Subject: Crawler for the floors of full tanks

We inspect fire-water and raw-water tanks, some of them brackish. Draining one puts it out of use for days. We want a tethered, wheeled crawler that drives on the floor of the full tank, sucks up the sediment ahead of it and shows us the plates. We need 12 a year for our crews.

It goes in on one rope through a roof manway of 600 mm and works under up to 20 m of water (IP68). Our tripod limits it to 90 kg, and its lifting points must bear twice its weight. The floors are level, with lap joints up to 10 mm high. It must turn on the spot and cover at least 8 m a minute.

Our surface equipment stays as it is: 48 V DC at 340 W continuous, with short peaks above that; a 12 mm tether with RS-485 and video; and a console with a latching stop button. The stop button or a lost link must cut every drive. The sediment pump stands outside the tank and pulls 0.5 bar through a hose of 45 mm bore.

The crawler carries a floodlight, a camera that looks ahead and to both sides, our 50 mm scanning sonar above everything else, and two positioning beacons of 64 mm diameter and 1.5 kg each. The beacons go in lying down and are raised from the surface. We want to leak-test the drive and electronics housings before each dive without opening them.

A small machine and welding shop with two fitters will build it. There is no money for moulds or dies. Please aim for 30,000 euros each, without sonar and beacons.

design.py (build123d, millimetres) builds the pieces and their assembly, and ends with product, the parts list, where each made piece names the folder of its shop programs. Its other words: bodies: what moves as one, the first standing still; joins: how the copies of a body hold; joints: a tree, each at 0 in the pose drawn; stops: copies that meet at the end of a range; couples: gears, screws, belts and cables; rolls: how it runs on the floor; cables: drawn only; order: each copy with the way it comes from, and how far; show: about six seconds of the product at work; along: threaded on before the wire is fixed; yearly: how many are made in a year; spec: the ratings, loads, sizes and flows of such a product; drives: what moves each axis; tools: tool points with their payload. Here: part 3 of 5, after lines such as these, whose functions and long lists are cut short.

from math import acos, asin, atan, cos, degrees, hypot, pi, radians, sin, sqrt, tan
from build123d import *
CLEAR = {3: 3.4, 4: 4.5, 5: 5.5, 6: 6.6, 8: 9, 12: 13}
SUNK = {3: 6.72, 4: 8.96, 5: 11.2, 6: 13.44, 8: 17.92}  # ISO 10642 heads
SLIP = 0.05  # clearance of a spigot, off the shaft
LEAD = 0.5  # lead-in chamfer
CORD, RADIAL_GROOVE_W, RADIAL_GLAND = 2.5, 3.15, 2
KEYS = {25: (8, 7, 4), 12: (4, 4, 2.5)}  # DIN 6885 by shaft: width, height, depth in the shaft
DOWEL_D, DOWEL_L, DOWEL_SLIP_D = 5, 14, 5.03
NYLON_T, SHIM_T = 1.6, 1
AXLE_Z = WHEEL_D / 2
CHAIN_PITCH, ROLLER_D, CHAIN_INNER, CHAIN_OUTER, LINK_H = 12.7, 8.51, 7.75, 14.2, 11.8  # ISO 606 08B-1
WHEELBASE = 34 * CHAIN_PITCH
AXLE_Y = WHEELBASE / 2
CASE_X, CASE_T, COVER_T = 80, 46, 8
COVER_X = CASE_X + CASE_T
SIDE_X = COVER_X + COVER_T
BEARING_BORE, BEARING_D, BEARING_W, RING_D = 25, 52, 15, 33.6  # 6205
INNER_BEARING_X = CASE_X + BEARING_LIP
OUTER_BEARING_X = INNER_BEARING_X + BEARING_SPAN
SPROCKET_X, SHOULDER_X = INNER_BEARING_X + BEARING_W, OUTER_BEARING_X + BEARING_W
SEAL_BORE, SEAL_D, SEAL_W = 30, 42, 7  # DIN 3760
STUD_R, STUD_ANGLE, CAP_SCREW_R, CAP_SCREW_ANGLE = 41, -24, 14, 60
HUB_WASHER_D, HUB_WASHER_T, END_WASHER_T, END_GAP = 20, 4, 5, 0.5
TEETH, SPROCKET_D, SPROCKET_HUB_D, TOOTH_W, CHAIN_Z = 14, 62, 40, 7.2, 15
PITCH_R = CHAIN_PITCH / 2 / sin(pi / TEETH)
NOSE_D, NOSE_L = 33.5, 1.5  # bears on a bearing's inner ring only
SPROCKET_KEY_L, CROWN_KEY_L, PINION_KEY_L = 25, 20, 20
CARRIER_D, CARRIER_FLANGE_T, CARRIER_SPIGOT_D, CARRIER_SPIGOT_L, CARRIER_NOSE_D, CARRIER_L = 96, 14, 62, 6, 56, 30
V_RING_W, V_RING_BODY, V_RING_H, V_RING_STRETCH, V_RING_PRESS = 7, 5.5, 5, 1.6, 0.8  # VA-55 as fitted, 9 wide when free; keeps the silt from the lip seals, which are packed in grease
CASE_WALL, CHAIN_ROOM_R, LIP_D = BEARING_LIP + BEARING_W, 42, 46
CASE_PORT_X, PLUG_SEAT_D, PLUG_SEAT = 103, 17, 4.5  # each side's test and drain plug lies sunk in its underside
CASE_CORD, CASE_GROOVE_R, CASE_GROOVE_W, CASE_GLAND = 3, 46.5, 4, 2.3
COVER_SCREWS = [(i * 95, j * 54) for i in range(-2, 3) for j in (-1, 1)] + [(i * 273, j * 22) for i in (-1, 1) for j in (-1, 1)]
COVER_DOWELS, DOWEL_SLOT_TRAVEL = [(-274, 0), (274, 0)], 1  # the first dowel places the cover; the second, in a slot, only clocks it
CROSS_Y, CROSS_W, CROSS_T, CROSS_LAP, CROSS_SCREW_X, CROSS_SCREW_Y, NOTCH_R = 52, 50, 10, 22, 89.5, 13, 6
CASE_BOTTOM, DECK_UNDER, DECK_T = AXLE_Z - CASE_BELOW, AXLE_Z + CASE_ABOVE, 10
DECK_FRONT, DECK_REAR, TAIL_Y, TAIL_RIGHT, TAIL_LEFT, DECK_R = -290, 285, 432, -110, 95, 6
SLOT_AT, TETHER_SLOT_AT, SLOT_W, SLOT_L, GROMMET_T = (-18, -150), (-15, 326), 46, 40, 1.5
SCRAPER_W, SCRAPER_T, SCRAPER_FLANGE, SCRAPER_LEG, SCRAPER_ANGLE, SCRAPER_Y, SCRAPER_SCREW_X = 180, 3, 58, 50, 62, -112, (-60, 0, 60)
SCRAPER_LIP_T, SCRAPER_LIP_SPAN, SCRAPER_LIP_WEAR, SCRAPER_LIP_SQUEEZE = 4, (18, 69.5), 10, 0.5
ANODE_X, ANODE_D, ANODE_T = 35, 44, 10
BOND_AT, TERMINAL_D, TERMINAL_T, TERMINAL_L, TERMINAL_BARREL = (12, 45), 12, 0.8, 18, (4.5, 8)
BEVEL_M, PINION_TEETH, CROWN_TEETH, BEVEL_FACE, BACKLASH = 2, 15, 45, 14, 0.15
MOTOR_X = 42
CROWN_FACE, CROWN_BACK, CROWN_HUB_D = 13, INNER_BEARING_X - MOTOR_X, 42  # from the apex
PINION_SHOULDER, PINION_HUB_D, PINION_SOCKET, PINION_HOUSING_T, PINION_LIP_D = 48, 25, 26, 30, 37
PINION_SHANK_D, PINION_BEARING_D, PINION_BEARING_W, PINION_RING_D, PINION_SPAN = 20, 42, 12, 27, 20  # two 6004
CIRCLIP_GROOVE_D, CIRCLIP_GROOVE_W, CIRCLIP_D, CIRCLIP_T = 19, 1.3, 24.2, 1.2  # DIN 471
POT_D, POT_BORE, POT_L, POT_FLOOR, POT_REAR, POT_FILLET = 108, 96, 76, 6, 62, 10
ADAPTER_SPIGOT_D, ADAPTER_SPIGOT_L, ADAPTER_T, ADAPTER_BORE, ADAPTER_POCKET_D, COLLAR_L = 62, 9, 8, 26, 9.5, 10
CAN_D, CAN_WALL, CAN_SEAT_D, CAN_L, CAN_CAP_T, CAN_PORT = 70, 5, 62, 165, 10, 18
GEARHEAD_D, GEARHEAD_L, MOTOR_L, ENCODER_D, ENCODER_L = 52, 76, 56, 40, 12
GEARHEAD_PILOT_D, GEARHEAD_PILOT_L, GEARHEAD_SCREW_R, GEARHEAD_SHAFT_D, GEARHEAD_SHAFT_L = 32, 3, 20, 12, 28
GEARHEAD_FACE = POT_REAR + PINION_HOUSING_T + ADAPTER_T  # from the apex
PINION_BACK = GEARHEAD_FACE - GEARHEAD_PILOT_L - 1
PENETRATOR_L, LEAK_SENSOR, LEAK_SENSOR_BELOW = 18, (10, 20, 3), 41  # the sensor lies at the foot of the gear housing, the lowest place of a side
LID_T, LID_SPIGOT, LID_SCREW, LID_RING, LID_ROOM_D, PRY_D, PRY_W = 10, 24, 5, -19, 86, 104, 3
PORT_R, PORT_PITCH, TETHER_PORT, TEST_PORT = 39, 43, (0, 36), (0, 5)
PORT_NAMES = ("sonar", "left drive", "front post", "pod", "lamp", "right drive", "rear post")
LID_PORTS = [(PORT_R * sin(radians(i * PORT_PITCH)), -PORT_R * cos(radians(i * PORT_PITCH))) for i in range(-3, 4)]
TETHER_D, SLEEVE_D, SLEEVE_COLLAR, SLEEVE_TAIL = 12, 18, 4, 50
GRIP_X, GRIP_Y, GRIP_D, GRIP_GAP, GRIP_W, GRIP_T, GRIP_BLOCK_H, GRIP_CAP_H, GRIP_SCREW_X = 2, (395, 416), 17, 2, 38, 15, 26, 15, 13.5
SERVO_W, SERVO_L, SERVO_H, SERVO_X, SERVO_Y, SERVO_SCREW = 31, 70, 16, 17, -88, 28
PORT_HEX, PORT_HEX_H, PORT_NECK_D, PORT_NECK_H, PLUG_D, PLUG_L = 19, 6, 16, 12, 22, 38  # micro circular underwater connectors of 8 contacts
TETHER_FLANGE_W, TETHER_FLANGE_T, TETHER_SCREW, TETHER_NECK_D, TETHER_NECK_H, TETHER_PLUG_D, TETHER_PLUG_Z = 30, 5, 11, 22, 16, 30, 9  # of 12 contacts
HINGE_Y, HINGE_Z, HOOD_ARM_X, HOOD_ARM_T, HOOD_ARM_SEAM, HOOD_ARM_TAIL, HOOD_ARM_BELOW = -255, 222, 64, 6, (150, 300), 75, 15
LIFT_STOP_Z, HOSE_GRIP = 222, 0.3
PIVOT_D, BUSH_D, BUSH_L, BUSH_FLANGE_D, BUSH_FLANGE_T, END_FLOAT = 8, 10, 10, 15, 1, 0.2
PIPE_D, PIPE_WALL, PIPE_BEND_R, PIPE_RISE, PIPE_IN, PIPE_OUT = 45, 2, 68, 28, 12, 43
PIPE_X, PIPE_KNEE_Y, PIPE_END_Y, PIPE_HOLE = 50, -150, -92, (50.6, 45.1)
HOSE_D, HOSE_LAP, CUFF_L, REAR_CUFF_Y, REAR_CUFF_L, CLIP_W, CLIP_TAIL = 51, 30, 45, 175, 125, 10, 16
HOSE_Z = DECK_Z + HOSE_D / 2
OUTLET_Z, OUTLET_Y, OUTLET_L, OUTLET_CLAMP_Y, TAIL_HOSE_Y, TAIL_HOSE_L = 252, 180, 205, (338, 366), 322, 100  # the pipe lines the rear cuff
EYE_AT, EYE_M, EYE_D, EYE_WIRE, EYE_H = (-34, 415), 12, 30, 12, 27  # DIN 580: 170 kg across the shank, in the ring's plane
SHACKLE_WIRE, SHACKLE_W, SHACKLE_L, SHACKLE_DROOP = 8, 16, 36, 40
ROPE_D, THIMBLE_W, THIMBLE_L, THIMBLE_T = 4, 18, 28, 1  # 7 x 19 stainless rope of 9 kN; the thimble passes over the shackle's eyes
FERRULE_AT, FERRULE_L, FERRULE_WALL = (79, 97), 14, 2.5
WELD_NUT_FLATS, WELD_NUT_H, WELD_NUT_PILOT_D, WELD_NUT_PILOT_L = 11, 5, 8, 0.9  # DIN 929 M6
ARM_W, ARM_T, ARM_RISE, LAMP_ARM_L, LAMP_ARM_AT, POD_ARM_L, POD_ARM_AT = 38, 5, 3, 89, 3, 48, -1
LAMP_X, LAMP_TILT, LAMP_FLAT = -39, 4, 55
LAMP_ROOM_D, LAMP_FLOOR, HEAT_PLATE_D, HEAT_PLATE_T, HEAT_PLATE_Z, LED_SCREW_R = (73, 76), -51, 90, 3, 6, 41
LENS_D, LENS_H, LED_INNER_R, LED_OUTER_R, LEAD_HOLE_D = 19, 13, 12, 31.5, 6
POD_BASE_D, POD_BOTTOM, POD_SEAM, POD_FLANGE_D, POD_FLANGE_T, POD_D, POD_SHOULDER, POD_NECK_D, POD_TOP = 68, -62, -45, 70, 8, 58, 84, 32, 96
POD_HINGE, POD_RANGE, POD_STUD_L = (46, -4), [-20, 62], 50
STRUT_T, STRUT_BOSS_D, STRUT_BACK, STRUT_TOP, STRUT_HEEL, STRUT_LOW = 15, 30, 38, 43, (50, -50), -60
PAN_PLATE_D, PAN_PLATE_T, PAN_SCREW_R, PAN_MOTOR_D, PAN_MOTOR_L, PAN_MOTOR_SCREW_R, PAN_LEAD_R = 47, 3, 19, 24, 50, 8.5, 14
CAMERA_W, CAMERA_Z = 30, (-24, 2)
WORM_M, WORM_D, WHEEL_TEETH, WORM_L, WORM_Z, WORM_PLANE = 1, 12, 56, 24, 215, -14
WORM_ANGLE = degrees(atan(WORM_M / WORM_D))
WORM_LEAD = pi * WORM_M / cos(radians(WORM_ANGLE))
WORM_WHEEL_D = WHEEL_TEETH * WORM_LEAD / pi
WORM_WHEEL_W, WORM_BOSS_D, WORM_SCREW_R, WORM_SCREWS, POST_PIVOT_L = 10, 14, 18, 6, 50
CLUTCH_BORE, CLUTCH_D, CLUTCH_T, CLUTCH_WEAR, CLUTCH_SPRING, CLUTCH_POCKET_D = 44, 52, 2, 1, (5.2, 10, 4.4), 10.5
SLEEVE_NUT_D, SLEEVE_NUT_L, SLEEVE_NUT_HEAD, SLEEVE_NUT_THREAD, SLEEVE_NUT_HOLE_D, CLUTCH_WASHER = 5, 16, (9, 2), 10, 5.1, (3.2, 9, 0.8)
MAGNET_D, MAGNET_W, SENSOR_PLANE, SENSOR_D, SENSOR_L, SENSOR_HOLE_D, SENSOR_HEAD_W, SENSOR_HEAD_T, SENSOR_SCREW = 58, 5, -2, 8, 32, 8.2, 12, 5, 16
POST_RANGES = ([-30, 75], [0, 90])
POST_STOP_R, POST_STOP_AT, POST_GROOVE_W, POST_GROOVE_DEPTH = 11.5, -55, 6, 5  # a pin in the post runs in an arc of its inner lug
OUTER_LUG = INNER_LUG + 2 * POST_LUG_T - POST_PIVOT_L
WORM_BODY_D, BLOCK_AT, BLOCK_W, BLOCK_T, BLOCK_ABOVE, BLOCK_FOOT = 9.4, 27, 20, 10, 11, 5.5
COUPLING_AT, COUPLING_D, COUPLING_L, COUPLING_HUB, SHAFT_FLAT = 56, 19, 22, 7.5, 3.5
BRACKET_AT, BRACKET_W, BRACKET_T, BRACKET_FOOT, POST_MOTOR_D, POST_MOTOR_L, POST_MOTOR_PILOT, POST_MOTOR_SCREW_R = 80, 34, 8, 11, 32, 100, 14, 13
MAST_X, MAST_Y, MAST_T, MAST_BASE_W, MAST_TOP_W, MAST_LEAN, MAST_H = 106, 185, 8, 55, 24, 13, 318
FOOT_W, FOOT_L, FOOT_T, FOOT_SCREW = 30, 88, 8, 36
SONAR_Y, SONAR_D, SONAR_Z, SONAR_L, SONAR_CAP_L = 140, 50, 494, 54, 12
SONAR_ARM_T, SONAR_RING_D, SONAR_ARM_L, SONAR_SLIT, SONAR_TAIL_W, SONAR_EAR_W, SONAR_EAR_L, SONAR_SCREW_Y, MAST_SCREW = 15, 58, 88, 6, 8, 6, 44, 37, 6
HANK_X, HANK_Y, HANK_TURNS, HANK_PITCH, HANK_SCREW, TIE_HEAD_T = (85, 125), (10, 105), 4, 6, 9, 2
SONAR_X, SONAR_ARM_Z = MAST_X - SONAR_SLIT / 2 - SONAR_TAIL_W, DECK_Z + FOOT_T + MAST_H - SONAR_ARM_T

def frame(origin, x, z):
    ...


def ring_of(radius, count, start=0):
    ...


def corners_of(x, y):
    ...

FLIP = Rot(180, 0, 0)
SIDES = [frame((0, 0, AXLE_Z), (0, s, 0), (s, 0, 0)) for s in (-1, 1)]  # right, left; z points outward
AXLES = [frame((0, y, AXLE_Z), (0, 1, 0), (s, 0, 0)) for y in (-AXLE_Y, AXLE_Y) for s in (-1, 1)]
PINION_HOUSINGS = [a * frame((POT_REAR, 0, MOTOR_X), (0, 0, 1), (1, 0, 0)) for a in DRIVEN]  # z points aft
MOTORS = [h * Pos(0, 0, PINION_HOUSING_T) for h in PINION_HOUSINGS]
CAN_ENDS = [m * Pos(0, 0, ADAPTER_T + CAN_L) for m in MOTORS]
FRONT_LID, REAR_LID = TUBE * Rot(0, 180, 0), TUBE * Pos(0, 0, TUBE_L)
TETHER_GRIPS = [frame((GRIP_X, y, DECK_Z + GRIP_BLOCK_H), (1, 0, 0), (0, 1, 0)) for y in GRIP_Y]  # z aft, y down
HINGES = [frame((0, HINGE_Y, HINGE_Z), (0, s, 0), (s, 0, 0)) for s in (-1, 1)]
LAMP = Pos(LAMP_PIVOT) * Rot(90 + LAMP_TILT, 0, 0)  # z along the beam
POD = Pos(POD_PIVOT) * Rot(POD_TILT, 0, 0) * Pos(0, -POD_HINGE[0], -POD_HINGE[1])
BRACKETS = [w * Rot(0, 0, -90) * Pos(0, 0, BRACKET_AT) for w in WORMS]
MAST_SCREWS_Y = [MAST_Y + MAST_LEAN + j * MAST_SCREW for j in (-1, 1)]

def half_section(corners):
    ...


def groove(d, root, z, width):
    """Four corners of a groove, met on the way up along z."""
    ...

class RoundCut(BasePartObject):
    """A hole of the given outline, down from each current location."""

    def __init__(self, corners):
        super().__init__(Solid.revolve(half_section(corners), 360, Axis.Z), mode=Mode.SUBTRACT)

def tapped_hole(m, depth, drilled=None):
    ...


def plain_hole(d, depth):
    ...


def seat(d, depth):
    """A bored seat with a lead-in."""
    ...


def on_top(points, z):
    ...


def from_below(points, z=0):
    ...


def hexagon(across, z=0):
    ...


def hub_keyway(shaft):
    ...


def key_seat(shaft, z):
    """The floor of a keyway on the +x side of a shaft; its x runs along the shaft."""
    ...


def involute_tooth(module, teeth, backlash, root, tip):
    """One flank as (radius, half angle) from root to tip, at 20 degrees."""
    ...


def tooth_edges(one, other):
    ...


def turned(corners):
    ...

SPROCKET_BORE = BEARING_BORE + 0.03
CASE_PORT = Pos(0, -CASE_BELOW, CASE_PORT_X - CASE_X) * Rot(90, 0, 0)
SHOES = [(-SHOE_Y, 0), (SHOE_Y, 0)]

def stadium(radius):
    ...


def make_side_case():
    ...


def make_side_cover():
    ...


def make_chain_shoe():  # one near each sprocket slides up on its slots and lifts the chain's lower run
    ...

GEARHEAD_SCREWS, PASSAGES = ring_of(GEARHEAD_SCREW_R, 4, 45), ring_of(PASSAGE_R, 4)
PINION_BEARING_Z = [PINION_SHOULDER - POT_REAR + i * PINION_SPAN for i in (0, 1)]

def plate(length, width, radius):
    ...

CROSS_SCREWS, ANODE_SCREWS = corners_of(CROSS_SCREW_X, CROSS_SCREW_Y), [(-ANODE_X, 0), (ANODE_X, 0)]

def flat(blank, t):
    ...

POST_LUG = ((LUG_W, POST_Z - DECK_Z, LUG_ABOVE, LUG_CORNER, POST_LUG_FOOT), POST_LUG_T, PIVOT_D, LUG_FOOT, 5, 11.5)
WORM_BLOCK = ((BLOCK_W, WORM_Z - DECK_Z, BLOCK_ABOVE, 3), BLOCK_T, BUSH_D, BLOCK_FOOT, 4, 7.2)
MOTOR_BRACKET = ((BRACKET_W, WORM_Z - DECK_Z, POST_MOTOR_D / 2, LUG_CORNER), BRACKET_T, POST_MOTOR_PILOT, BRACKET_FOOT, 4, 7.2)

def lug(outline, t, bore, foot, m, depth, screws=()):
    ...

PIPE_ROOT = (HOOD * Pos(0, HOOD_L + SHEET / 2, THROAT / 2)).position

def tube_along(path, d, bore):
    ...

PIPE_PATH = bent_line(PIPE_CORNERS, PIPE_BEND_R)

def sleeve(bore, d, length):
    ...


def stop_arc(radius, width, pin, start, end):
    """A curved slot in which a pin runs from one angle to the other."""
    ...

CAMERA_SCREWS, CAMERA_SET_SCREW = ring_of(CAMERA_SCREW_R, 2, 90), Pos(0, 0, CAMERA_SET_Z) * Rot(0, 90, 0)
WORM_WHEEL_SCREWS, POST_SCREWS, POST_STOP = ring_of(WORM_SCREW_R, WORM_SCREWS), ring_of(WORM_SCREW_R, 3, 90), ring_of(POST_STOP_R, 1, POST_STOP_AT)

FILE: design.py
def post_groove(low, high):
    return stop_arc(POST_STOP_R, POST_GROOVE_W, DOWEL_D, POST_STOP_AT - high, POST_STOP_AT - low)


def stop_lug(low, high):
    with BuildPart() as p:
        add(lug(*POST_LUG))
        extrude(post_groove(low, high), POST_GROOVE_DEPTH, dir=(0, 0, 1), mode=Mode.SUBTRACT)
    return p.part


def make_front_stop_lug():
    return stop_lug(*POST_RANGES[0])


def make_rear_stop_lug():
    return stop_lug(*POST_RANGES[1])


def make_worm_block():
    return lug(*WORM_BLOCK)


POST_MOTOR_SCREWS = ring_of(POST_MOTOR_SCREW_R, 2)


def make_motor_bracket():
    return lug(*MOTOR_BRACKET, POST_MOTOR_SCREWS)


WORM_WHEEL_FACES = (WORM_PLANE - WORM_WHEEL_W / 2, WORM_PLANE + WORM_WHEEL_W / 2)
WORM_WHEEL = [(CLUTCH_BORE, WORM_WHEEL_FACES[0]), *[(WORM_WHEEL_D + 2 * WORM_M, z) for z in WORM_WHEEL_FACES], (CLUTCH_BORE, WORM_WHEEL_FACES[1], LEAD)]
CLUTCH_SPIGOT_Z, CLUTCH_PLATE_Z = WORM_WHEEL_FACES[0] + CLUTCH_WEAR, WORM_WHEEL_FACES[0] - CLUTCH_T
SLEEVE_NUT_Z = WORM_WHEEL_FACES[0] + SLEEVE_NUT_L
CLUTCH_SPRING_Z = SLEEVE_NUT_Z - CLUTCH_SPRING[2]
CLUTCH_HUB = [
    (PIVOT_D, OUTER_LUG + END_FLOAT, LEAD), (WORM_BOSS_D, OUTER_LUG + END_FLOAT, LEAD), (WORM_BOSS_D, CLUTCH_SPIGOT_Z), (CLUTCH_BORE - SLIP, CLUTCH_SPIGOT_Z, LEAD),
    (CLUTCH_BORE - SLIP, WORM_WHEEL_FACES[1]), (CLUTCH_D, WORM_WHEEL_FACES[1]), (CLUTCH_D, 0, LEAD), (PIVOT_D, 0)]
WORM_BACKLASH = 0.1


def worm_wheel_teeth():
    flank = involute_tooth(WORM_LEAD / pi, WHEEL_TEETH, WORM_BACKLASH, WORM_WHEEL_D / 2 - 1.25 * WORM_M, WORM_WHEEL_D / 2 + WORM_M)
    teeth = [[[Vector(r * cos(2 * pi * i / WHEEL_TEETH + way * a), r * sin(2 * pi * i / WHEEL_TEETH + way * a)) for r, a in flank] for way in (-1, 1)] for i in range(WHEEL_TEETH)]
    return Face(Wire([e for (one, other), following in zip(teeth, teeth[1:] + teeth[:1]) for e in [*tooth_edges(one, other), Edge.make_line(other[0], following[0][0])]]))


def make_worm_wheel():
    twist = degrees(WORM_WHEEL_W * tan(radians(WORM_ANGLE)) / (WORM_WHEEL_D / 2))
    with BuildPart() as p:
        loft([Pos(0, 0, z) * Rot(0, 0, way * twist / 2) * worm_wheel_teeth() for z, way in zip(WORM_WHEEL_FACES, (-1, 1))], ruled=True)
        with on_top([(0, 0)], WORM_WHEEL_FACES[1]):
            RoundCut(seat(CLUTCH_BORE, WORM_WHEEL_W))
    return p.part


def make_clutch_hub():
    with BuildPart() as p:
        revolve(half_section(CLUTCH_HUB), Axis.Z)
        with on_top(WORM_WHEEL_SCREWS, 0):
            RoundCut(plain_hole(CLUTCH_POCKET_D, -CLUTCH_SPRING_Z))
            RoundCut(plain_hole(SLEEVE_NUT_HOLE_D, -CLUTCH_SPIGOT_Z))
        with on_top(POST_SCREWS, 0):
            RoundCut(tapped_hole(4, 9.5))
    return p.part


def clutch_plate_blank():
    with BuildSketch() as s:
        Circle(CLUTCH_D / 2)
        Circle(WORM_BOSS_D / 2 + END_FLOAT, mode=Mode.SUBTRACT)
        with Locations(*WORM_WHEEL_SCREWS):
            Circle(CLEAR[3] / 2, mode=Mode.SUBTRACT)
    return s.face()


def make_clutch_plate():
    return flat(clutch_plate_blank(), CLUTCH_T)


WORM_SHOULDER, JOURNAL_D = BLOCK_AT - BUSH_FLANGE_T - SHIM_T - END_FLOAT / 2, PIVOT_D - 0.03
WORM_ENDS, WORM_FLAT_Z = (-BLOCK_AT - BLOCK_T, COUPLING_AT + COUPLING_HUB), COUPLING_AT + 1
WORM_TIP_D, WORM_ROOT_D = WORM_D + 2 * WORM_M, WORM_D - 2.5 * WORM_M
WORM = [(0, WORM_ENDS[0]), (JOURNAL_D, WORM_ENDS[0], LEAD), (JOURNAL_D, -WORM_SHOULDER), (WORM_BODY_D, -WORM_SHOULDER), (WORM_BODY_D, -WORM_L / 2), (WORM_TIP_D, -WORM_L / 2, 1),
        (WORM_TIP_D, WORM_L / 2, 1), (WORM_BODY_D, WORM_L / 2), (WORM_BODY_D, WORM_SHOULDER), (JOURNAL_D, WORM_SHOULDER), (JOURNAL_D, WORM_ENDS[1], LEAD), (0, WORM_ENDS[1])]


def worm_gap(d):
    """Width of the worm's groove at a diameter."""
    return WORM_LEAD / 2 + WORM_BACKLASH + (d - WORM_D) * tan(radians(20))


def make_worm():
    section = Face(Wire.make_polygon([(d / 2, 0, way * worm_gap(d) / 2) for d, way in ((WORM_ROOT_D, -1), (WORM_TIP_D + 0.6, -1), (WORM_TIP_D + 0.6, 1), (WORM_ROOT_D, 1))]))
    turn = Solid.sweep(section, Wire([Edge.make_helix(WORM_LEAD, WORM_LEAD, WORM_D / 2)]), is_frenet=True)
    turns = round(WORM_L / 2 / WORM_LEAD) + 1
    with BuildPart() as p:
        revolve(Rot(0, 0, 100) * half_section(WORM), Axis.Z)
        for i in range(-turns, turns):
            add(Pos(0, 0, i * WORM_LEAD) * turn, mode=Mode.SUBTRACT)
        with Locations((SHAFT_FLAT, 0, WORM_FLAT_Z)):
            Box(PIVOT_D, PIVOT_D, COUPLING_L, align=(Align.MIN, Align.CENTER, Align.MIN), mode=Mode.SUBTRACT)
    return p.part


def mast_blank():
    return Face(Wire.make_polygon([(-MAST_BASE_W / 2, 0), (MAST_BASE_W / 2, 0), (MAST_LEAN + MAST_TOP_W / 2, MAST_H), (MAST_LEAN - MAST_TOP_W / 2, MAST_H)]))


def make_mast():
    with BuildPart() as p:
        extrude(mast_blank(), MAST_T)
        with on_top([(y - MAST_Y, MAST_H - SONAR_ARM_T / 2) for y in MAST_SCREWS_Y], MAST_T):
            RoundCut(plain_hole(5, MAST_T))
    return p.part


def mast_foot_blank():
    return plate(FOOT_W, FOOT_L, 4)


def make_mast_foot():
    with BuildPart() as p:
        extrude(mast_foot_blank(), FOOT_T)
        with on_top([(0, -FOOT_SCREW), (0, FOOT_SCREW)], FOOT_T):
            RoundCut(plain_hole(CLEAR[6], FOOT_T))
    return p.part


def sonar_arm_outline():
    """The clamp before its bore and slit are cut."""
    left, right = -SONAR_SLIT / 2 - SONAR_EAR_W, SONAR_SLIT / 2 + SONAR_TAIL_W
    with BuildSketch() as s:
        Circle(SONAR_RING_D / 2)
        Polygon((left, 0), (right, 0), (right, SONAR_ARM_L), (SONAR_SLIT / 2, SONAR_ARM_L), (SONAR_SLIT / 2, SONAR_EAR_L), (left, SONAR_EAR_L), align=None)
        fillet([v for v in s.vertices() if 0 < v.Y < SONAR_RING_D / 2], 5)
    return s.face()


def make_sonar_arm():
    with BuildPart() as p:
        extrude(sonar_arm_outline(), SONAR_ARM_T, dir=(0, 0, 1))
        with on_top([(0, 0)], SONAR_ARM_T):
            RoundCut(plain_hole(SONAR_D, SONAR_ARM_T))
        Box(SONAR_SLIT, SONAR_ARM_L, SONAR_ARM_T, align=(Align.CENTER, Align.MIN, Align.MIN), mode=Mode.SUBTRACT)
        for x, y, d, depth in [(-SONAR_SLIT / 2 - SONAR_EAR_W, SONAR_SCREW_Y, CLEAR[4], SONAR_EAR_W), (SONAR_SLIT / 2, SONAR_SCREW_Y, 4, SONAR_TAIL_W),
                               *[(SONAR_SLIT / 2, y - SONAR_Y, CLEAR[5], SONAR_TAIL_W) for y in MAST_SCREWS_Y]]:
            with Locations(Pos(x, y, SONAR_ARM_T / 2) * Rot(0, -90, 0)):
                RoundCut(plain_hole(d, depth))
    return p.part


# ================================================================ standard parts
CAP_HEADS = {3: (5.5, 2.5), 4: (7, 3), 5: (8.5, 4), 6: (10, 5)}  # diameter, key
BUTTON_HEADS = {3: (5.7, 1.65, 2), 4: (7.6, 2.2, 2.5), 5: (9.5, 2.75, 3), 6: (10.5, 3.3, 4)}  # diameter, height, key
SUNK_KEYS = {3: 2, 4: 2.5, 5: 3, 6: 4, 8: 5}
NUT_FLATS = {5: 8, 6: 10, 8: 13, 12: 18}
LOCK_NUT_H, NUT_H, THIN_NUT_H = {5: (4.7, 6.2), 6: (5.2, 7), 8: (6.8, 9.2)}, {8: 6.8, 12: 10.8}, {6: 3}
WASHER_T, PIVOT_THREAD_L, HOOD_PIVOT_L, PORT_THREAD_L, TEST_PLUG_L = 1.6, 11, 12, 12, 10
VENT_SEAL_T, VENT_SQUEEZE = 1, 0.2


def socket_screw(corners, top, key, depth):
    with BuildPart() as p:
        revolve(half_section(corners), Axis.Z)
        extrude(hexagon(key, top), depth, dir=(0, 0, -1), mode=Mode.SUBTRACT)
    return p.part


def shank(m, length):
    return [(0, -length), (m, -length, m / 10)]


def make_cap_screw(m, length):
    d, key = CAP_HEADS[m]
    return socket_screw([*shank(m, length), (m, 0), (d, 0), (d, m, m / 10), (0, m)], m, key, 0.55 * m)


def make_button_screw(m, length):
    d, h, key = BUTTON_HEADS[m]
    return socket_screw([*shank(m, length), (m, 0), (d, 0), (d, 0.15 * h), (0.85 * d, 0.55 * h), (0.55 * d, h), (0, h)], h, key, 0.6 * h)


def make_sunk_screw(m, length):
    return socket_screw([*shank(m, length), (m, (m - SUNK[m]) / 2), (SUNK[m], 0), (0, 0)], 0, SUNK_KEYS[m], 0.4 * m)


def make_set_screw(m, length):
    return socket_screw([*shank(m, length), (m, 0), (0, 0)], 0, m / 2, m / 2)


def make_shoulder_screw(length):  # ISO 7379
    return socket_screw([*shank(6, length + PIVOT_THREAD_L), (6, -length), (PIVOT_D - 0.04, -length, 0.3), (PIVOT_D - 0.04, 0), (13, 0), (13, 5.5, LEAD), (0, 5.5)], 5.5, 4, 3)


def make_rod(m, length):
    return turned([*shank(m, length), (m, 0), (0, 0)])


def make_nut(m, height, collar=None):
    with BuildPart() as p:
        extrude(hexagon(NUT_FLATS[m]), height)
        revolve(half_section([(m, 0), (NUT_FLATS[m] * 1.2, 0, m / 8), (NUT_FLATS[m] * 1.2, height, m / 8), (m, height)]), Axis.Z, mode=Mode.INTERSECT)
        if collar:
            revolve(half_section([(m, height), (0.94 * NUT_FLATS[m], height), (0.8 * NUT_FLATS[m], collar), (m, collar)]), Axis.Z)
    return p.part


def make_lock_nut(m):
    return make_nut(m, *LOCK_NUT_H[m])


def make_washer(m):
    return sleeve(m + 0.4, 2 * m, WASHER_T)


def make_dowel(d=DOWEL_D, length=DOWEL_L):
    return turned([(0, 0), (d, 0, d / 10), (d, length, d / 10), (0, length)])


def make_disc_spring(bore, d, fitted):
    return sleeve(bore, d, fitted)


def make_sleeve_nut():
    (d, h), floor = SLEEVE_NUT_HEAD, SLEEVE_NUT_THREAD - SLEEVE_NUT_L
    return socket_screw([(0, floor), (3, floor), (3, -SLEEVE_NUT_L), (SLEEVE_NUT_D, -SLEEVE_NUT_L), (SLEEVE_NUT_D, 0), (d, 0), (d, h, LEAD), (0, h)], h, 2.5, h)


def make_circlip():
    with BuildPart() as p:
        add(sleeve(CIRCLIP_GROOVE_D, CIRCLIP_D, CIRCLIP_T))
        Box(CIRCLIP_D, 2, CIRCLIP_D, align=(Align.MIN, Align.CENTER, Align.CENTER), mode=Mode.SUBTRACT)
    return p.part

def make_weld_nut():  # DIN 929
    with BuildPart() as p:
        extrude(hexagon(WELD_NUT_FLATS), WELD_NUT_H)
        Cylinder(WELD_NUT_PILOT_D / 2, WELD_NUT_PILOT_L, align=(Align.CENTER, Align.CENTER, Align.MAX))
        with on_top([(0, 0)], WELD_NUT_H):
            RoundCut(plain_hole(6, WELD_NUT_H + WELD_NUT_PILOT_L))
    return p.part


def make_o_ring(bore, cord=CORD):
    with BuildPart() as p:
        Torus((bore + cord) / 2, cord / 2)
    return p.part


def make_case_cord():
    path = stadium(CASE_GROOVE_R).outer_wire()
    with BuildPart() as p:
        with BuildSketch(Plane(path @ 0, z_dir=path % 0)):
            Circle(CASE_CORD / 2)
        sweep(path=path)
    return p.part


def make_key(shaft, length):
    width, height, _ = KEYS[shaft]
    with BuildPart() as p:
        with BuildSketch(key_seat(shaft, 0)):
            SlotOverall(length, width)
        extrude(amount=height)
    return p.part


def make_outer_ring(ring_d, d, width):
    return turned([(ring_d + 0.6, 0), (d, 0, 0.7), (d, width, 0.7), (ring_d + 0.6, width)])


def make_inner_ring(bore, ring_d, width):
    return turned([(bore, 0, 0.7), (ring_d, 0), (ring_d, width), (bore, width, 0.7)])


def make_v_ring():
    """Stretched over the carrier's nose; its lip runs on the back of the hub, which lies at z = 0."""
    bore, d, root = CARRIER_NOSE_D - V_RING_STRETCH, CARRIER_NOSE_D + 2 * V_RING_H, V_RING_BODY - V_RING_W
    return turned([(bore, -V_RING_W), (d, -V_RING_W), (d, root), (CARRIER_NOSE_D + 3, root - 1), (d, -0.7), (d - 1, V_RING_PRESS), (bore, root)])


def make_lip_seal():
    lip = SEAL_BORE - 0.4
    return turned([(lip, 5), (SEAL_BORE + 1.5, 2.5), (SEAL_BORE + 1.5, 0), (SEAL_D + 0.25, 0), (SEAL_D + 0.25, SEAL_W, LEAD), (SEAL_D - 3, SEAL_W), (SEAL_D - 3, 1.5),
                   (SEAL_BORE + 4.5, 1.5), (SEAL_BORE + 4.5, 6), (SEAL_BORE + 1.5, 6)])


def make_bush():
    return turned([(PIVOT_D, -BUSH_FLANGE_T), (BUSH_FLANGE_D, -BUSH_FLANGE_T), (BUSH_FLANGE_D, 0), (BUSH_D + 0.04, 0), (BUSH_D + 0.04, BUSH_L - BUSH_FLANGE_T, 0.3), (PIVOT_D, BUSH_L - BUSH_FLANGE_T)])


def chain_rollers():
    run = [Vector(-AXLE_Y + i * CHAIN_PITCH, -PITCH_R) for i in range(round(WHEELBASE / CHAIN_PITCH))]
    wrap = [Vector(AXLE_Y, 0) + Vector(0, -PITCH_R).rotate(Axis.Z, 360 * i / TEETH) for i in range(TEETH // 2)]
    return run + wrap + [-v for v in run + wrap]


def link_edge(rollers, side):
    """One edge of the chain's plates: round each roller, waisted between."""
    edges, r = [], LINK_H / 2
    ways = [(b - a).normalized() for a, b in zip(rollers, rollers[1:] + rollers[:1])]
    for i, (here, way) in enumerate(zip(rollers, ways)):
        enter, leave = here - ways[i - 1].rotate(Axis.Z, -side * 45) * r, here + way.rotate(Axis.Z, side * 45) * r
        crest = here + (ways[i - 1] + way).normalized().rotate(Axis.Z, side * 90) * r
        edges += [Edge.make_three_point_arc(enter, crest, leave), Edge.make_line(leave, here + way * CHAIN_PITCH - way.rotate(Axis.Z, -side * 45) * r)]
    return Wire(edges)


def make_chain():
    rollers = chain_rollers()
    plates, thick = Face(link_edge(rollers, -1), [link_edge(rollers, 1)]), (CHAIN_OUTER - CHAIN_INNER) / 2
    with BuildPart() as p:
        extrude([Pos(0, 0, z) * plates for z in (-CHAIN_OUTER / 2, CHAIN_INNER / 2)], thick, dir=(0, 0, 1))
        with Locations(*rollers):
            Cylinder(ROLLER_D / 2, CHAIN_INNER)
    return p.part


def bevel_gear(teeth, mate, bore, keyway_from, hub):
    """A straight bevel gear with its apex at the origin; hub is the outline from its back cone round to its bore."""
    cone, distance = atan(teeth / mate), BEVEL_M * hypot(teeth, mate) / 2
    back_r, toe = distance * tan(cone), 1 - BEVEL_FACE / distance
    pitch, outward = Vector(distance * sin(cone), 0, distance * cos(cone)), Vector(cos(cone), 0, -sin(cone))
    addendum = BEVEL_M * (1.3 if teeth < mate else 0.7)
    root = addendum - 2.2 * BEVEL_M
    flank = involute_tooth(BEVEL_M, 2 * back_r / BEVEL_M, BACKLASH - 2 * (addendum - BEVEL_M) * tan(radians(20)), back_r + root - 0.3, back_r + addendum)
    one, other = [[pitch + outward * (r * cos(a) - back_r) + Vector(0, way * r * sin(a), 0) for r, a in flank] for way in (-1, 1)]
    ends = [Wire([*tooth_edges([v * k for v in one], [v * k for v in other]), Edge.make_line(other[0] * k, one[0] * k)]) for k in (toe, 1)]
    heel = pitch + outward * root
    with BuildPart() as p:
        revolve(half_section([(2 * heel.X * (toe - 0.01), heel.Z * (toe - 0.01)), (2.02 * heel.X, 1.01 * heel.Z), *hub]), Axis.Z)
        with PolarLocations(0, teeth):
            add(Solid.make_loft(ends, ruled=True))
        extrude(Pos(0, 0, keyway_from) * hub_keyway(bore), 100, dir=(0, 0, 1), mode=Mode.SUBTRACT)
    return p.part


def make_crown_gear():
    rim = CROWN_FACE + 10
    return bevel_gear(CROWN_TEETH, PINION_TEETH, BEARING_BORE, 0, [
        (86, rim), (CROWN_HUB_D, rim), (CROWN_HUB_D, CROWN_BACK - NOSE_L), (NOSE_D, CROWN_BACK - NOSE_L), (NOSE_D, CROWN_BACK), (SPROCKET_BORE, CROWN_BACK, LEAD),
        (SPROCKET_BORE, CROWN_FACE), (58, CROWN_FACE)])


CIRCLIP_Z = PINION_SHOULDER + PINION_SPAN + PINION_BEARING_W


def make_bevel_pinion():
    seat_d, bore, floor = PINION_SHANK_D + 0.01, GEARHEAD_SHAFT_D + SLIP, PINION_BACK - PINION_SOCKET  # k6
    return bevel_gear(PINION_TEETH, CROWN_TEETH, GEARHEAD_SHAFT_D, floor, [
        (PINION_HUB_D, PINION_SHOULDER - 1), (PINION_HUB_D, PINION_SHOULDER), (seat_d, PINION_SHOULDER), *groove(seat_d, CIRCLIP_GROOVE_D, CIRCLIP_Z, CIRCLIP_GROOVE_W),
        (seat_d, PINION_BACK, LEAD), (bore, PINION_BACK, LEAD), (bore, floor), (0, floor), (0, 31.6)])


GEARMOTOR_L, SHAFT_IN = GEARHEAD_L + MOTOR_L + ENCODER_L, 15
PINION_KEY_Z = PINION_BACK - PINION_KEY_L / 2 - GEARHEAD_FACE


def make_gearmotor():
    with BuildPart() as p:
        revolve(half_section([
            (0, SHAFT_IN), (GEARHEAD_SHAFT_D + 0.1, SHAFT_IN), (GEARHEAD_SHAFT_D + 0.1, -GEARHEAD_PILOT_L), (GEARHEAD_PILOT_D - 0.03, -GEARHEAD_PILOT_L), (GEARHEAD_PILOT_D - 0.03, 0),
            (GEARHEAD_D, 0, LEAD), *groove(GEARHEAD_D, GEARHEAD_D - 1, 22, 1), (GEARHEAD_D, GEARHEAD_L, 1), (GEARHEAD_D - 4, GEARHEAD_L), (GEARHEAD_D - 4, GEARHEAD_L + MOTOR_L, 1),
            (ENCODER_D, GEARHEAD_L + MOTOR_L), (ENCODER_D, GEARMOTOR_L, 1), (0, GEARMOTOR_L)]), Axis.Z)
        with from_below(GEARHEAD_SCREWS):
            RoundCut(plain_hole(5, 10))
    return p.part


def make_gearmotor_shaft():
    with BuildPart() as p:
        revolve(half_section([(0, -GEARHEAD_SHAFT_L), (GEARHEAD_SHAFT_D, -GEARHEAD_SHAFT_L, LEAD), (GEARHEAD_SHAFT_D, SHAFT_IN - END_FLOAT), (0, SHAFT_IN - END_FLOAT)]), Axis.Z)
        with BuildSketch(key_seat(GEARHEAD_SHAFT_D, PINION_KEY_Z)):
            SlotOverall(PINION_KEY_L, KEYS[GEARHEAD_SHAFT_D][0])
        extrude(amount=4, mode=Mode.SUBTRACT)
    return p.part


def make_bulkhead():
    with BuildPart() as p:
        revolve(half_section([*shank(12, PORT_THREAD_L), (12, PORT_HEX_H), (PORT_NECK_D, PORT_HEX_H), (PORT_NECK_D, PORT_HEX_H + PORT_NECK_H, LEAD), (0, PORT_HEX_H + PORT_NECK_H)]), Axis.Z)
        extrude(hexagon(PORT_HEX), PORT_HEX_H)
    return p.part


def make_plug():
    return turned([(0, PORT_NECK_H + 1), (PORT_NECK_D, PORT_NECK_H + 1), (PORT_NECK_D, 0), (PLUG_D, 0, LEAD), (PLUG_D, PLUG_L - 14, 1), (PORT_NECK_D, PLUG_L - 14), (11, PLUG_L), (0, PLUG_L)])


def make_penetrator():
    with BuildPart() as p:
        revolve(half_section([*shank(12, PORT_THREAD_L), (12, PORT_HEX_H), (PORT_NECK_D, PORT_HEX_H), (PORT_NECK_D, PENETRATOR_L, 2), (0, PENETRATOR_L)]), Axis.Z)
        extrude(hexagon(PORT_HEX), PORT_HEX_H)
    return p.part


def make_tether_socket():  # its square flange clocks it, so that the angle plug points at the deck's slot
    with BuildPart() as p:
        revolve(half_section([*shank(CLEAR[12] - END_FLOAT, PORT_THREAD_L), (CLEAR[12] - END_FLOAT, 0), (TETHER_NECK_D, 0), (TETHER_NECK_D, TETHER_FLANGE_T + TETHER_NECK_H, LEAD),
                              (0, TETHER_FLANGE_T + TETHER_NECK_H)]), Axis.Z)
        extrude(plate(TETHER_FLANGE_W, TETHER_FLANGE_W, 4), TETHER_FLANGE_T)
        with on_top(corners_of(TETHER_SCREW, TETHER_SCREW), TETHER_FLANGE_T):
            RoundCut(plain_hole(CLEAR[3], TETHER_FLANGE_T))
    return p.part


ELBOW_Z, ELBOW_L, TETHER_PLUG_L = 22, 22, 32


def make_tether_plug():
    with BuildPart() as p:
        revolve(half_section([(0, PORT_NECK_H + 1), (TETHER_NECK_D, PORT_NECK_H + 1), (TETHER_NECK_D, 0), (TETHER_PLUG_D, 0, LEAD), (TETHER_PLUG_D, PORT_NECK_H + 2, LEAD),
                              (TETHER_PLUG_D - 5, PORT_NECK_H + 2), (TETHER_PLUG_D - 5, TETHER_PLUG_L, 2), (0, TETHER_PLUG_L)]), Axis.Z)
        with Locations((0, ELBOW_L / 2, ELBOW_Z)):
            Cylinder(TETHER_D / 2 + 1.5, ELBOW_L, rotation=(90, 0, 0))
    return p.part


SLEEVE_L = GRIP_Y[1] - GRIP_Y[0] + GRIP_T + SLEEVE_TAIL


def make_tether_sleeve():
    return turned([(TETHER_D, -SLEEVE_COLLAR), (SLEEVE_D + 4, -SLEEVE_COLLAR), (SLEEVE_D + 4, 0), (SLEEVE_D, 0), (SLEEVE_D, SLEEVE_L - SLEEVE_TAIL + 5), (TETHER_D + 2, SLEEVE_L), (TETHER_D, SLEEVE_L)])


def make_leak_sensor():
    return flat(plate(*LEAK_SENSOR[:2], 1), LEAK_SENSOR[2])


def make_post_sensor():
    with BuildPart() as p:
        with BuildSketch():
            with Locations((0, -SENSOR_SCREW / 2)):
                SlotCenterToCenter(SENSOR_SCREW, SENSOR_HEAD_W, rotation=90)
        extrude(amount=-SENSOR_HEAD_T)
        revolve(half_section([(0, 0), (SENSOR_D, 0), (SENSOR_D, SENSOR_L, LEAD), (0, SENSOR_L)]), Axis.Z)
        with on_top([(0, -SENSOR_SCREW)], 0):
            RoundCut(plain_hole(CLEAR[4], SENSOR_HEAD_T))
    return p.part


def make_ring_terminal():
    d, length = TERMINAL_BARREL
    with BuildPart() as p:
        with BuildSketch():
            Circle(TERMINAL_D / 2)
            Rectangle(d, TERMINAL_L, align=(Align.CENTER, Align.MIN))
            Circle(6.4 / 2, mode=Mode.SUBTRACT)
        extrude(amount=TERMINAL_T)
        with Locations((0, TERMINAL_L - length / 2, (d + TERMINAL_T) / 2)):
            Cylinder(d / 2, length, rotation=(90, 0, 0))
    return p.part


def make_test_plug():
    return socket_screw([*shank(10, TEST_PLUG_L), (10, 0), (15, 0), (15, 4, LEAD), (0, 4)], 4, 5, 3)


def make_servo_drive():
    with BuildPart() as p:
        extrude(plate(SERVO_W, SERVO_L, 2), -SERVO_H)
        with on_top([(0, -SERVO_SCREW), (0, SERVO_SCREW)], 0):
            RoundCut(plain_hole(3, 6))
    return p.part


def make_anode():
    return turned([(6, 0), (ANODE_D, 0), (ANODE_D - 4, ANODE_T, 1), (6, ANODE_T)])


def u_shape(radius, leg, wire):
    """A U whose bow is centred on the origin and whose legs run toward -y."""
    path = Wire([Edge.make_line((-radius, -leg), (-radius, 0)), Edge.make_three_point_arc((-radius, 0), (0, radius), (radius, 0)), Edge.make_line((radius, 0), (radius, -leg))])
    return tube_along(path, wire, 0)


HOSE_U_LEG = OUTLET_Z - DECK_UNDER + 10


def make_hose_end(length):
    return sleeve(PIPE_D - HOSE_GRIP, HOSE_D, length)


def make_hose_clip():
    with BuildPart() as p:
        Cylinder(HOSE_D / 2 + 0.6, CLIP_W)
        with Locations((0, HOSE_D / 2 + 4, 0)):
            Cylinder(4.5, 18, rotation=(0, 90, 0))
        extrude(Pos(9, HOSE_D / 2 + 4, 0) * Rot(0, 90, 0) * hexagon(7), 5)
        with BuildSketch(Plane((0, HOSE_D / 2 + CLIP_TAIL, 0))):  # the band's free end curls up
            Circle(CLIP_TAIL)
            Circle(CLIP_TAIL - 0.6, mode=Mode.SUBTRACT)
            Rectangle(CLIP_TAIL, CLIP_TAIL, align=Align.MAX, mode=Mode.INTERSECT)
        extrude(amount=CLIP_W / 2, both=True)
        Cylinder((HOSE_D - HOSE_GRIP) / 2, CLIP_W, mode=Mode.SUBTRACT)
    return p.part


TIE_AT, TIE_W, BUNDLE_R, BUNDLE_AT = (32, 60), 3, 7.2, 23
PAIR_TIE_AT, PAIR_R, ARCH_R, PAIR_PITCH, HOSE_TIE_W, TAIL_TIE_Y = 67, 3, 2.3, 6.4, 5, 405


def make_cable_tie(big_r, small_r, between, width=TIE_W):
    """A tie closed round two round things, with its head over the smaller."""
    lean = acos((big_r - small_r) / between)
    with BuildPart() as p:
        with BuildSketch(Plane.XY.offset(-width / 2)):
            for grow, mode in ((1, Mode.ADD), (0, Mode.SUBTRACT)):
                big, small = big_r + grow, small_r + grow
                Circle(big, mode=mode)
                with Locations((0, between)):
                    Circle(small, mode=mode)
                Polygon((-big * sin(lean), big * cos(lean)), (big * sin(lean), big * cos(lean)), (small * sin(lean), between + small * cos(lean)),
                        (-small * sin(lean), between + small * cos(lean)), align=None, mode=mode)
        extrude(amount=width)
        with Locations((0, between + small_r + 2.3, 0)):
            Box(width + 2, 4.4, width + 2)
    return p.part


def make_tail_tie():
    with BuildPart() as p:
        Cylinder(HOSE_D / 2 + 1, HOSE_TIE_W)
        with Locations((0, HOSE_D / 2 + 3, 0)):
            Box(HOSE_TIE_W + 4, 6, HOSE_TIE_W + 4)
        Cylinder((HOSE_D - HOSE_GRIP) / 2, HOSE_TIE_W + 4, mode=Mode.SUBTRACT)
    return p.part


def make_hank_tie():
    """A tie with a mounting head, closed round the turns of the hank."""
    height, head = HANK_TURNS * HANK_PITCH + 4, 9
    with BuildPart() as p:
        with BuildSketch(Plane.XZ):
            with Locations((0, height / 2)):
                SlotOverall(height, 7, rotation=90)
                SlotOverall(height - 2, 5, rotation=90, mode=Mode.SUBTRACT)
        extrude(amount=TIE_W / 2, both=True)
        with BuildSketch():
            with Locations((HANK_SCREW - 1, 0)):
                RectangleRounded(2 * HANK_SCREW - 6, head, 2)
            with Locations((HANK_SCREW, 0)):
                Circle(CLEAR[4] / 2, mode=Mode.SUBTRACT)
        extrude(amount=TIE_HEAD_T)
    return p.part


EYE_SHANK, EYE_PITCH, EYE_WASHER_T = 25, 1.75, 2.5


def make_eye_bolt():
    with BuildPart() as p:
        revolve(half_section([*shank(EYE_M, EYE_SHANK), (EYE_M, 0), (EYE_D, 0), (EYE_D, 6), (18, 10), (0, 10)]), Axis.Z)
        with Locations((0, 0, EYE_H)):
            Torus((EYE_D + EYE_WIRE) / 2, EYE_WIRE / 2, rotation=(0, 90, 0))
    return p.part


SHACKLE_R, SHACKLE_EYE_T = (SHACKLE_W + SHACKLE_WIRE) / 2, SHACKLE_WIRE + 1


def make_shackle():
    with BuildPart() as p:
        add(Pos(0, SHACKLE_L - SHACKLE_W / 2, 0) * u_shape(SHACKLE_R, SHACKLE_L - SHACKLE_W / 2, SHACKLE_WIRE))
        for side, hole in ((-1, SHACKLE_WIRE + 0.4), (1, SHACKLE_WIRE)):
            with Locations((side * SHACKLE_R, 0, 0)):
                Cylinder(SHACKLE_WIRE, SHACKLE_EYE_T, rotation=(0, 90, 0))
                Cylinder(hole / 2, SHACKLE_EYE_T, rotation=(0, 90, 0), mode=Mode.SUBTRACT)
    return p.part


SHACKLE_PIN_L = 2 * SHACKLE_R + SHACKLE_EYE_T


def make_shackle_pin():
    with BuildPart() as p:
        revolve(half_section([*shank(SHACKLE_WIRE, SHACKLE_PIN_L), (SHACKLE_WIRE, 0), (13, 0), (13, 3), (0, 3)]), Axis.Z)
        with Locations((0, 0, 7)):
            Cylinder(6, 4, rotation=(90, 0, 0))
    return p.part


THIMBLE_Y, ROPE_EYE_R = SHACKLE_L - END_FLOAT + THIMBLE_W / 2, THIMBLE_W / 2 + THIMBLE_T + ROPE_D / 2
THIMBLE_SLOPE = asin(THIMBLE_W / (2 * THIMBLE_L - THIMBLE_W))
THIMBLE_LEG = THIMBLE_W / 2 / tan(THIMBLE_SLOPE) - END_GAP


def thimble_leg(side):
    """Where the rope leaves the thimble's bow and its point, and the way it runs between them."""
    way = Vector(0, cos(THIMBLE_SLOPE), -side * sin(THIMBLE_SLOPE))
    start = Vector(0, THIMBLE_Y, 0) + Vector(0, sin(THIMBLE_SLOPE), side * cos(THIMBLE_SLOPE)) * ROPE_EYE_R
    return start, start + way * THIMBLE_LEG, way


def make_thimble():
    (low, low_end, way), (high, high_end, _) = thimble_leg(-1), thimble_leg(1)
    path = Wire([Edge.make_line(low_end, low), Edge.make_three_point_arc(low, (0, THIMBLE_Y - ROPE_EYE_R, 0), high), Edge.make_line(high, high_end)])
    with BuildPart() as p:
        with BuildSketch(Plane(low_end, x_dir=(1, 0, 0), z_dir=-way)):
            Circle(ROPE_D / 2 + THIMBLE_T)
            Circle(ROPE_D / 2, mode=Mode.SUBTRACT)
            Rectangle(2 * ROPE_D, ROPE_D, align=(Align.CENTER, Align.MAX), mode=Mode.SUBTRACT)
        sweep(path=path)
    return p.part


def make_ferrule():  # as swaged; the rope and its dead end run along z
    with BuildPart() as p:
        with BuildSketch():
            SlotCenterToCenter(ROPE_D, ROPE_D + 2 * FERRULE_WALL, rotation=90)
            SlotCenterToCenter(ROPE_D, ROPE_D, rotation=90, mode=Mode.SUBTRACT)
        extrude(amount=FERRULE_L / 2, both=True)
    return p.part


def make_lens():
    return turned([(0, 3), (6, 3), (6, 0), (10, 0), (LENS_D, LENS_H - 2), (LENS_D, LENS_H), (5, LENS_H), (5, LENS_H - 2), (0, LENS_H - 2)])


def disc(d, length):
    return turned([(0, 0), (d, 0), (d, length), (0, length)])


def make_lead_bush():
    return turned([(4, -1), (8, -1), (8, 0), (LEAD_HOLE_D + 0.2, 0), (LEAD_HOLE_D + 0.2, PAN_PLATE_T, LEAD), (4, PAN_PLATE_T)])


def make_slot_grommet():
    with BuildPart() as p:
        for grow, z, height in ((2 * GROMMET_T, 0, GROMMET_T), (0, -DECK_T, DECK_T), (GROMMET_T / 2, -DECK_T - GROMMET_T, GROMMET_T)):
            extrude(Pos(0, 0, z) * plate(SLOT_W + 2 * grow, SLOT_L + 2 * grow, DECK_R + grow), height)
        extrude(plate(SLOT_W - 2 * GROMMET_T, SLOT_L - 2 * GROMMET_T, DECK_R - GROMMET_T), 2 * DECK_T, both=True, mode=Mode.SUBTRACT)
    return p.part


LAMP_PLUG_H, LAMP_PLUG_THREAD_L = 7, 6


def make_lamp_connector():
    with BuildPart() as p:
        revolve(half_section([*shank(8, LAMP_PLUG_THREAD_L), (8, LAMP_PLUG_H), (0, LAMP_PLUG_H)]), Axis.Z)
        extrude(hexagon(11), LAMP_PLUG_H - 2)
    return p.part


POD_SOCKET_H, POD_PLUG_D, POD_PLUG_H = 10, 26, 18


def make_pod_socket():
    return turned([*shank(12, PORT_THREAD_L), (12, 0), (POD_NECK_D - 1, 0), (POD_NECK_D - 1, POD_SOCKET_H, 1), (PORT_NECK_D, POD_SOCKET_H),
                   (PORT_NECK_D, POD_SOCKET_H + PORT_NECK_H), (0, POD_SOCKET_H + PORT_NECK_H)])


def make_pod_plug():
    return turned([(0, PORT_NECK_H + 1), (PORT_NECK_D, PORT_NECK_H + 1), (PORT_NECK_D, 0), (POD_PLUG_D, 0), (POD_PLUG_D - 1, POD_PLUG_H, 1.5), (0, POD_PLUG_H)])


def small_gearmotor(d, length, pilot, pilot_l, shaft, screws, screw_depth):
    with BuildPart() as p:
        revolve(half_section([(0, SHAFT_IN), (shaft + 0.1, SHAFT_IN), (shaft + 0.1, -pilot_l), (pilot, -pilot_l), (pilot, 0), (d, 0, LEAD), *groove(d, d - 1, 0.4 * length, 1),
                              (d, length - 6, 2), (10, length - 6), (8, length), (0, length)]), Axis.Z)
        with from_below(screws):
            RoundCut(plain_hole(3, screw_depth))
    return p.part


def d_shaft(d, length, flat_at, flat_l):
    with BuildPart() as p:
        revolve(half_section([(0, -length), (d, -length, 0.3), (d, SHAFT_IN - END_FLOAT), (0, SHAFT_IN - END_FLOAT)]), Axis.Z)
        with Locations((flat_at, 0, -length)):
            Box(d, d, flat_l, align=(Align.MIN, Align.CENTER, Align.MIN), mode=Mode.SUBTRACT)
    return p.part


COUPLING_SCREWS = [Pos(COUPLING_D / 2, 0, z) * Rot(0, 90, 0) for z in (COUPLING_HUB / 2, COUPLING_L - COUPLING_HUB / 2)]


def make_coupling():
    with BuildPart() as p:
        revolve(half_section([(PIVOT_D, 0, LEAD), (COUPLING_D, 0, LEAD), *groove(COUPLING_D, COUPLING_D - 1, COUPLING_HUB, COUPLING_L - 2 * COUPLING_HUB),
                              (COUPLING_D, COUPLING_L, LEAD), (PIVOT_D, COUPLING_L, LEAD)]), Axis.Z)
        with Locations(*COUPLING_SCREWS):
            RoundCut(plain_hole(4, COUPLING_D / 2))
    return p.part


def make_camera():
    low, high = CAMERA_Z
    with BuildPart() as p:
        extrude(Pos(0, 0, low) * plate(CAMERA_W, CAMERA_W, 7), high - low)
        fillet(p.edges().group_by(Axis.Z)[-1], 2)
        fillet(p.edges().group_by(Axis.Z)[0], 2)
        with BuildSketch(Plane.XZ.offset(CAMERA_W / 2)):
            with Locations((0, (low + high) / 2)):
                Circle(7)
                Circle(5, mode=Mode.SUBTRACT)
        extrude(amount=3)
        with BuildSketch(Plane.XZ.offset(CAMERA_W / 2)):  # a row of small lights above and below the lens
            with Locations((0, (low + high) / 2)):
                with GridLocations(4, 19, 4, 2):
                    Circle(1.2)
        extrude(amount=1)
        with on_top(CAMERA_SCREWS, high):
            RoundCut(plain_hole(3, 5))
    return p.part


SONAR_PORT_Z = SONAR_ARM_Z + SONAR_ARM_T + 6


def make_sonar():
    with BuildPart() as p:
        revolve(half_section([(0, 1), (14, 1), (14, 0), (SONAR_D, 0, 1), *groove(SONAR_D, SONAR_D - 1.5, 5, 1.5), *groove(SONAR_D, SONAR_D - 1.5, 44, 1.5), (SONAR_D, SONAR_L), (0, SONAR_L)]), Axis.Z)
        with Locations((0, SONAR_D / 2, SONAR_PORT_Z - SONAR_Z)):
            Cylinder(4.5, 16, rotation=(90, 0, 0))
    return p.part


def make_sonar_head():
    return turned([(0, 0), (SONAR_D, 0), (SONAR_D, SONAR_CAP_L, 2), (0, SONAR_CAP_L)])


def on_pipe(distance):
    """A frame on the suction pipe's centre line: z along it, y out of its first bend."""
    at, way = [f(distance, position_mode=PositionMode.LENGTH) for f in (PIPE_PATH.position_at, PIPE_PATH.tangent_at)]
    return frame(PIPE_ROOT + at, Vector(0, 0, 1).cross(way), way)


def up(z):
    return Pos(0, 0, z)


def spots(places, points, z=0, turn=Location()):
    return [place * Pos(x, y, z) * turn for place in places for x, y in points]


WORLD = [Location()]
STUDS, CAP_SCREWS = ring_of(STUD_R, 4, STUD_ANGLE), ring_of(CAP_SCREW_R, 3, CAP_SCREW_ANGLE)
BEARINGS = [a * up(x) for a in AXLES for x in (OUTER_BEARING_X, INNER_BEARING_X)]
AXLE_ENDS = [a * up(x) * FLIP for a, x in zip(AXLES, [MOTOR_X + CROWN_FACE] * 2 + [INNER_BEARING_X] * 2)]
PINIONS = [h * up(-POT_REAR) * Rot(0, 0, 180) for h in PINION_HOUSINGS]
PINION_BEARINGS = [h * up(z) for h in PINION_HOUSINGS for z in PINION_BEARING_Z]
GEARHEADS = [m * up(ADAPTER_T) for m in MOTORS]
CROSS_MEMBERS = [Pos(0, y, CASE_BOTTOM) for y in (-CROSS_Y, CROSS_Y)]
ANODES = spots(CROSS_MEMBERS[1:], ANODE_SCREWS, CROSS_T)
PORTS = dict(zip(PORT_NAMES, spots([REAR_LID], LID_PORTS, LID_T)))
TETHER_SOCKET, PENETRATORS = REAR_LID * Pos(*TETHER_PORT, LID_T), spots(CAN_ENDS, [(CAN_PORT, 0)], CAN_CAP_T)
TETHER_SLEEVE = TETHER_GRIPS[0] * up(-GRIP_T / 2)
LEAK_SENSORS = [frame((s * (CASE_X - POT_L + POT_FLOOR), -AXLE_Y, AXLE_Z - LEAK_SENSOR_BELOW), (0, 0, 1), (s, 0, 0)) for s in (-1, 1)]
TEST_PLUGS = [s * up(CASE_X) * CASE_PORT * up(-PLUG_SEAT) for s in SIDES] + spots([REAR_LID], [TEST_PORT], LID_T)
BONDS = [FRONT_LID * up(LID_T), Pos(*BOND_AT, DECK_UNDER) * Rot(0, 180, 0)]
SCRAPER = Pos(0, SCRAPER_Y, CASE_BOTTOM - SCRAPER_T) * Rot(0, 0, 180)
BLADE = SCRAPER * up(-SCRAPER_T) * Rot(-SCRAPER_ANGLE, 0, 0) * up(2 * SCRAPER_T)  # y runs down its front face
SCRAPER_BAR = BLADE * up(SCRAPER_LIP_T - SCRAPER_LIP_SQUEEZE)
HOOD_PIVOTS = [h * up(HOOD_ARM_X + HOOD_ARM_T + HOOD_PIVOT_L) for h in HINGES]
LAMP_SIDES = [LAMP * frame((s * LAMP_FLAT, 0, 0), (0, 1, 0), (s, 0, 0)) for s in (-1, 1)]
STRUT_SIDES = [POD * frame((s * STRUT_T / 2, *POD_HINGE), (0, 1, 0), (s, 0, 0)) for s in (-1, 1)]
FRICTION_FACES = LAMP_SIDES + STRUT_SIDES
ARM_FACES = [f * up(NYLON_T + ARM_T) for f in FRICTION_FACES]
POST_MOTORS = [b * up(BRACKET_T) for b in BRACKETS]
CAMERA_TOP = POD * up(CAMERA_Z[1])
LED_BOARD_Z = HEAT_PLATE_Z + HEAT_PLATE_T
ALONG_Y = Rot(-90, 0, 0)
CUFFS = [Pos(PIPE_X, y, z) * ALONG_Y for y, z in ((PIPE_END_Y - HOSE_LAP, HOSE_Z), (REAR_CUFF_Y, OUTLET_Z))]
CLIPS = [Pos(PIPE_X, y, z) * Rot(90, 0, 0) for y, z in ((PIPE_END_Y - HOSE_LAP / 2, HOSE_Z), (REAR_CUFF_Y + REAR_CUFF_L - HOSE_LAP / 2, OUTLET_Z), (sum(OUTLET_CLAMP_Y) / 2, OUTLET_Z))]
# Ties that hold cables together: z along the cables, y from one cable to the other
ELBOW_TIE = on_pipe(PAIR_TIE_AT) * Pos(-PAIR_PITCH / 2, PIPE_D / 2 + PAIR_R + 1.5) * Rot(0, 0, -90)
ARCH_TIE = frame((2, -116, 250), (0, -1, 1), (0, 1, 1))
HOSE_TIE = frame((36, 580, 256), (0, -0.15, 1), (0, 1, 0.15)) * Rot(0, 0, 180)

if __name__ == "__main__":
    def many(places, piece):
        return [place * piece for place in places]

    assembly = Compound(children=[
        # Side cases
        *many([s * up(CASE_X) for s in SIDES], make_side_case()),  # Side case
        *many([s * up(COVER_X) for s in SIDES], make_side_cover()),  # Side cover
        *many([s * up(COVER_X - CASE_GLAND + CASE_CORD / 2) for s in SIDES], make_case_cord()),  # Case cord
        *many(spots(SIDES, COVER_SCREWS, SIDE_X), make_sunk_screw(4, 16)),  # Cover screw

        *many(spots(SIDES, COVER_DOWELS, COVER_X - DOWEL_L / 2 - 1), make_dowel()),  # Cover dowel
        *many([s * up(SPROCKET_X + CHAIN_Z) for s in SIDES], make_chain()),  # Chain
        *many(spots(SIDES, SHOES, CASE_X + CASE_WALL), make_chain_shoe()),  # Chain shoe
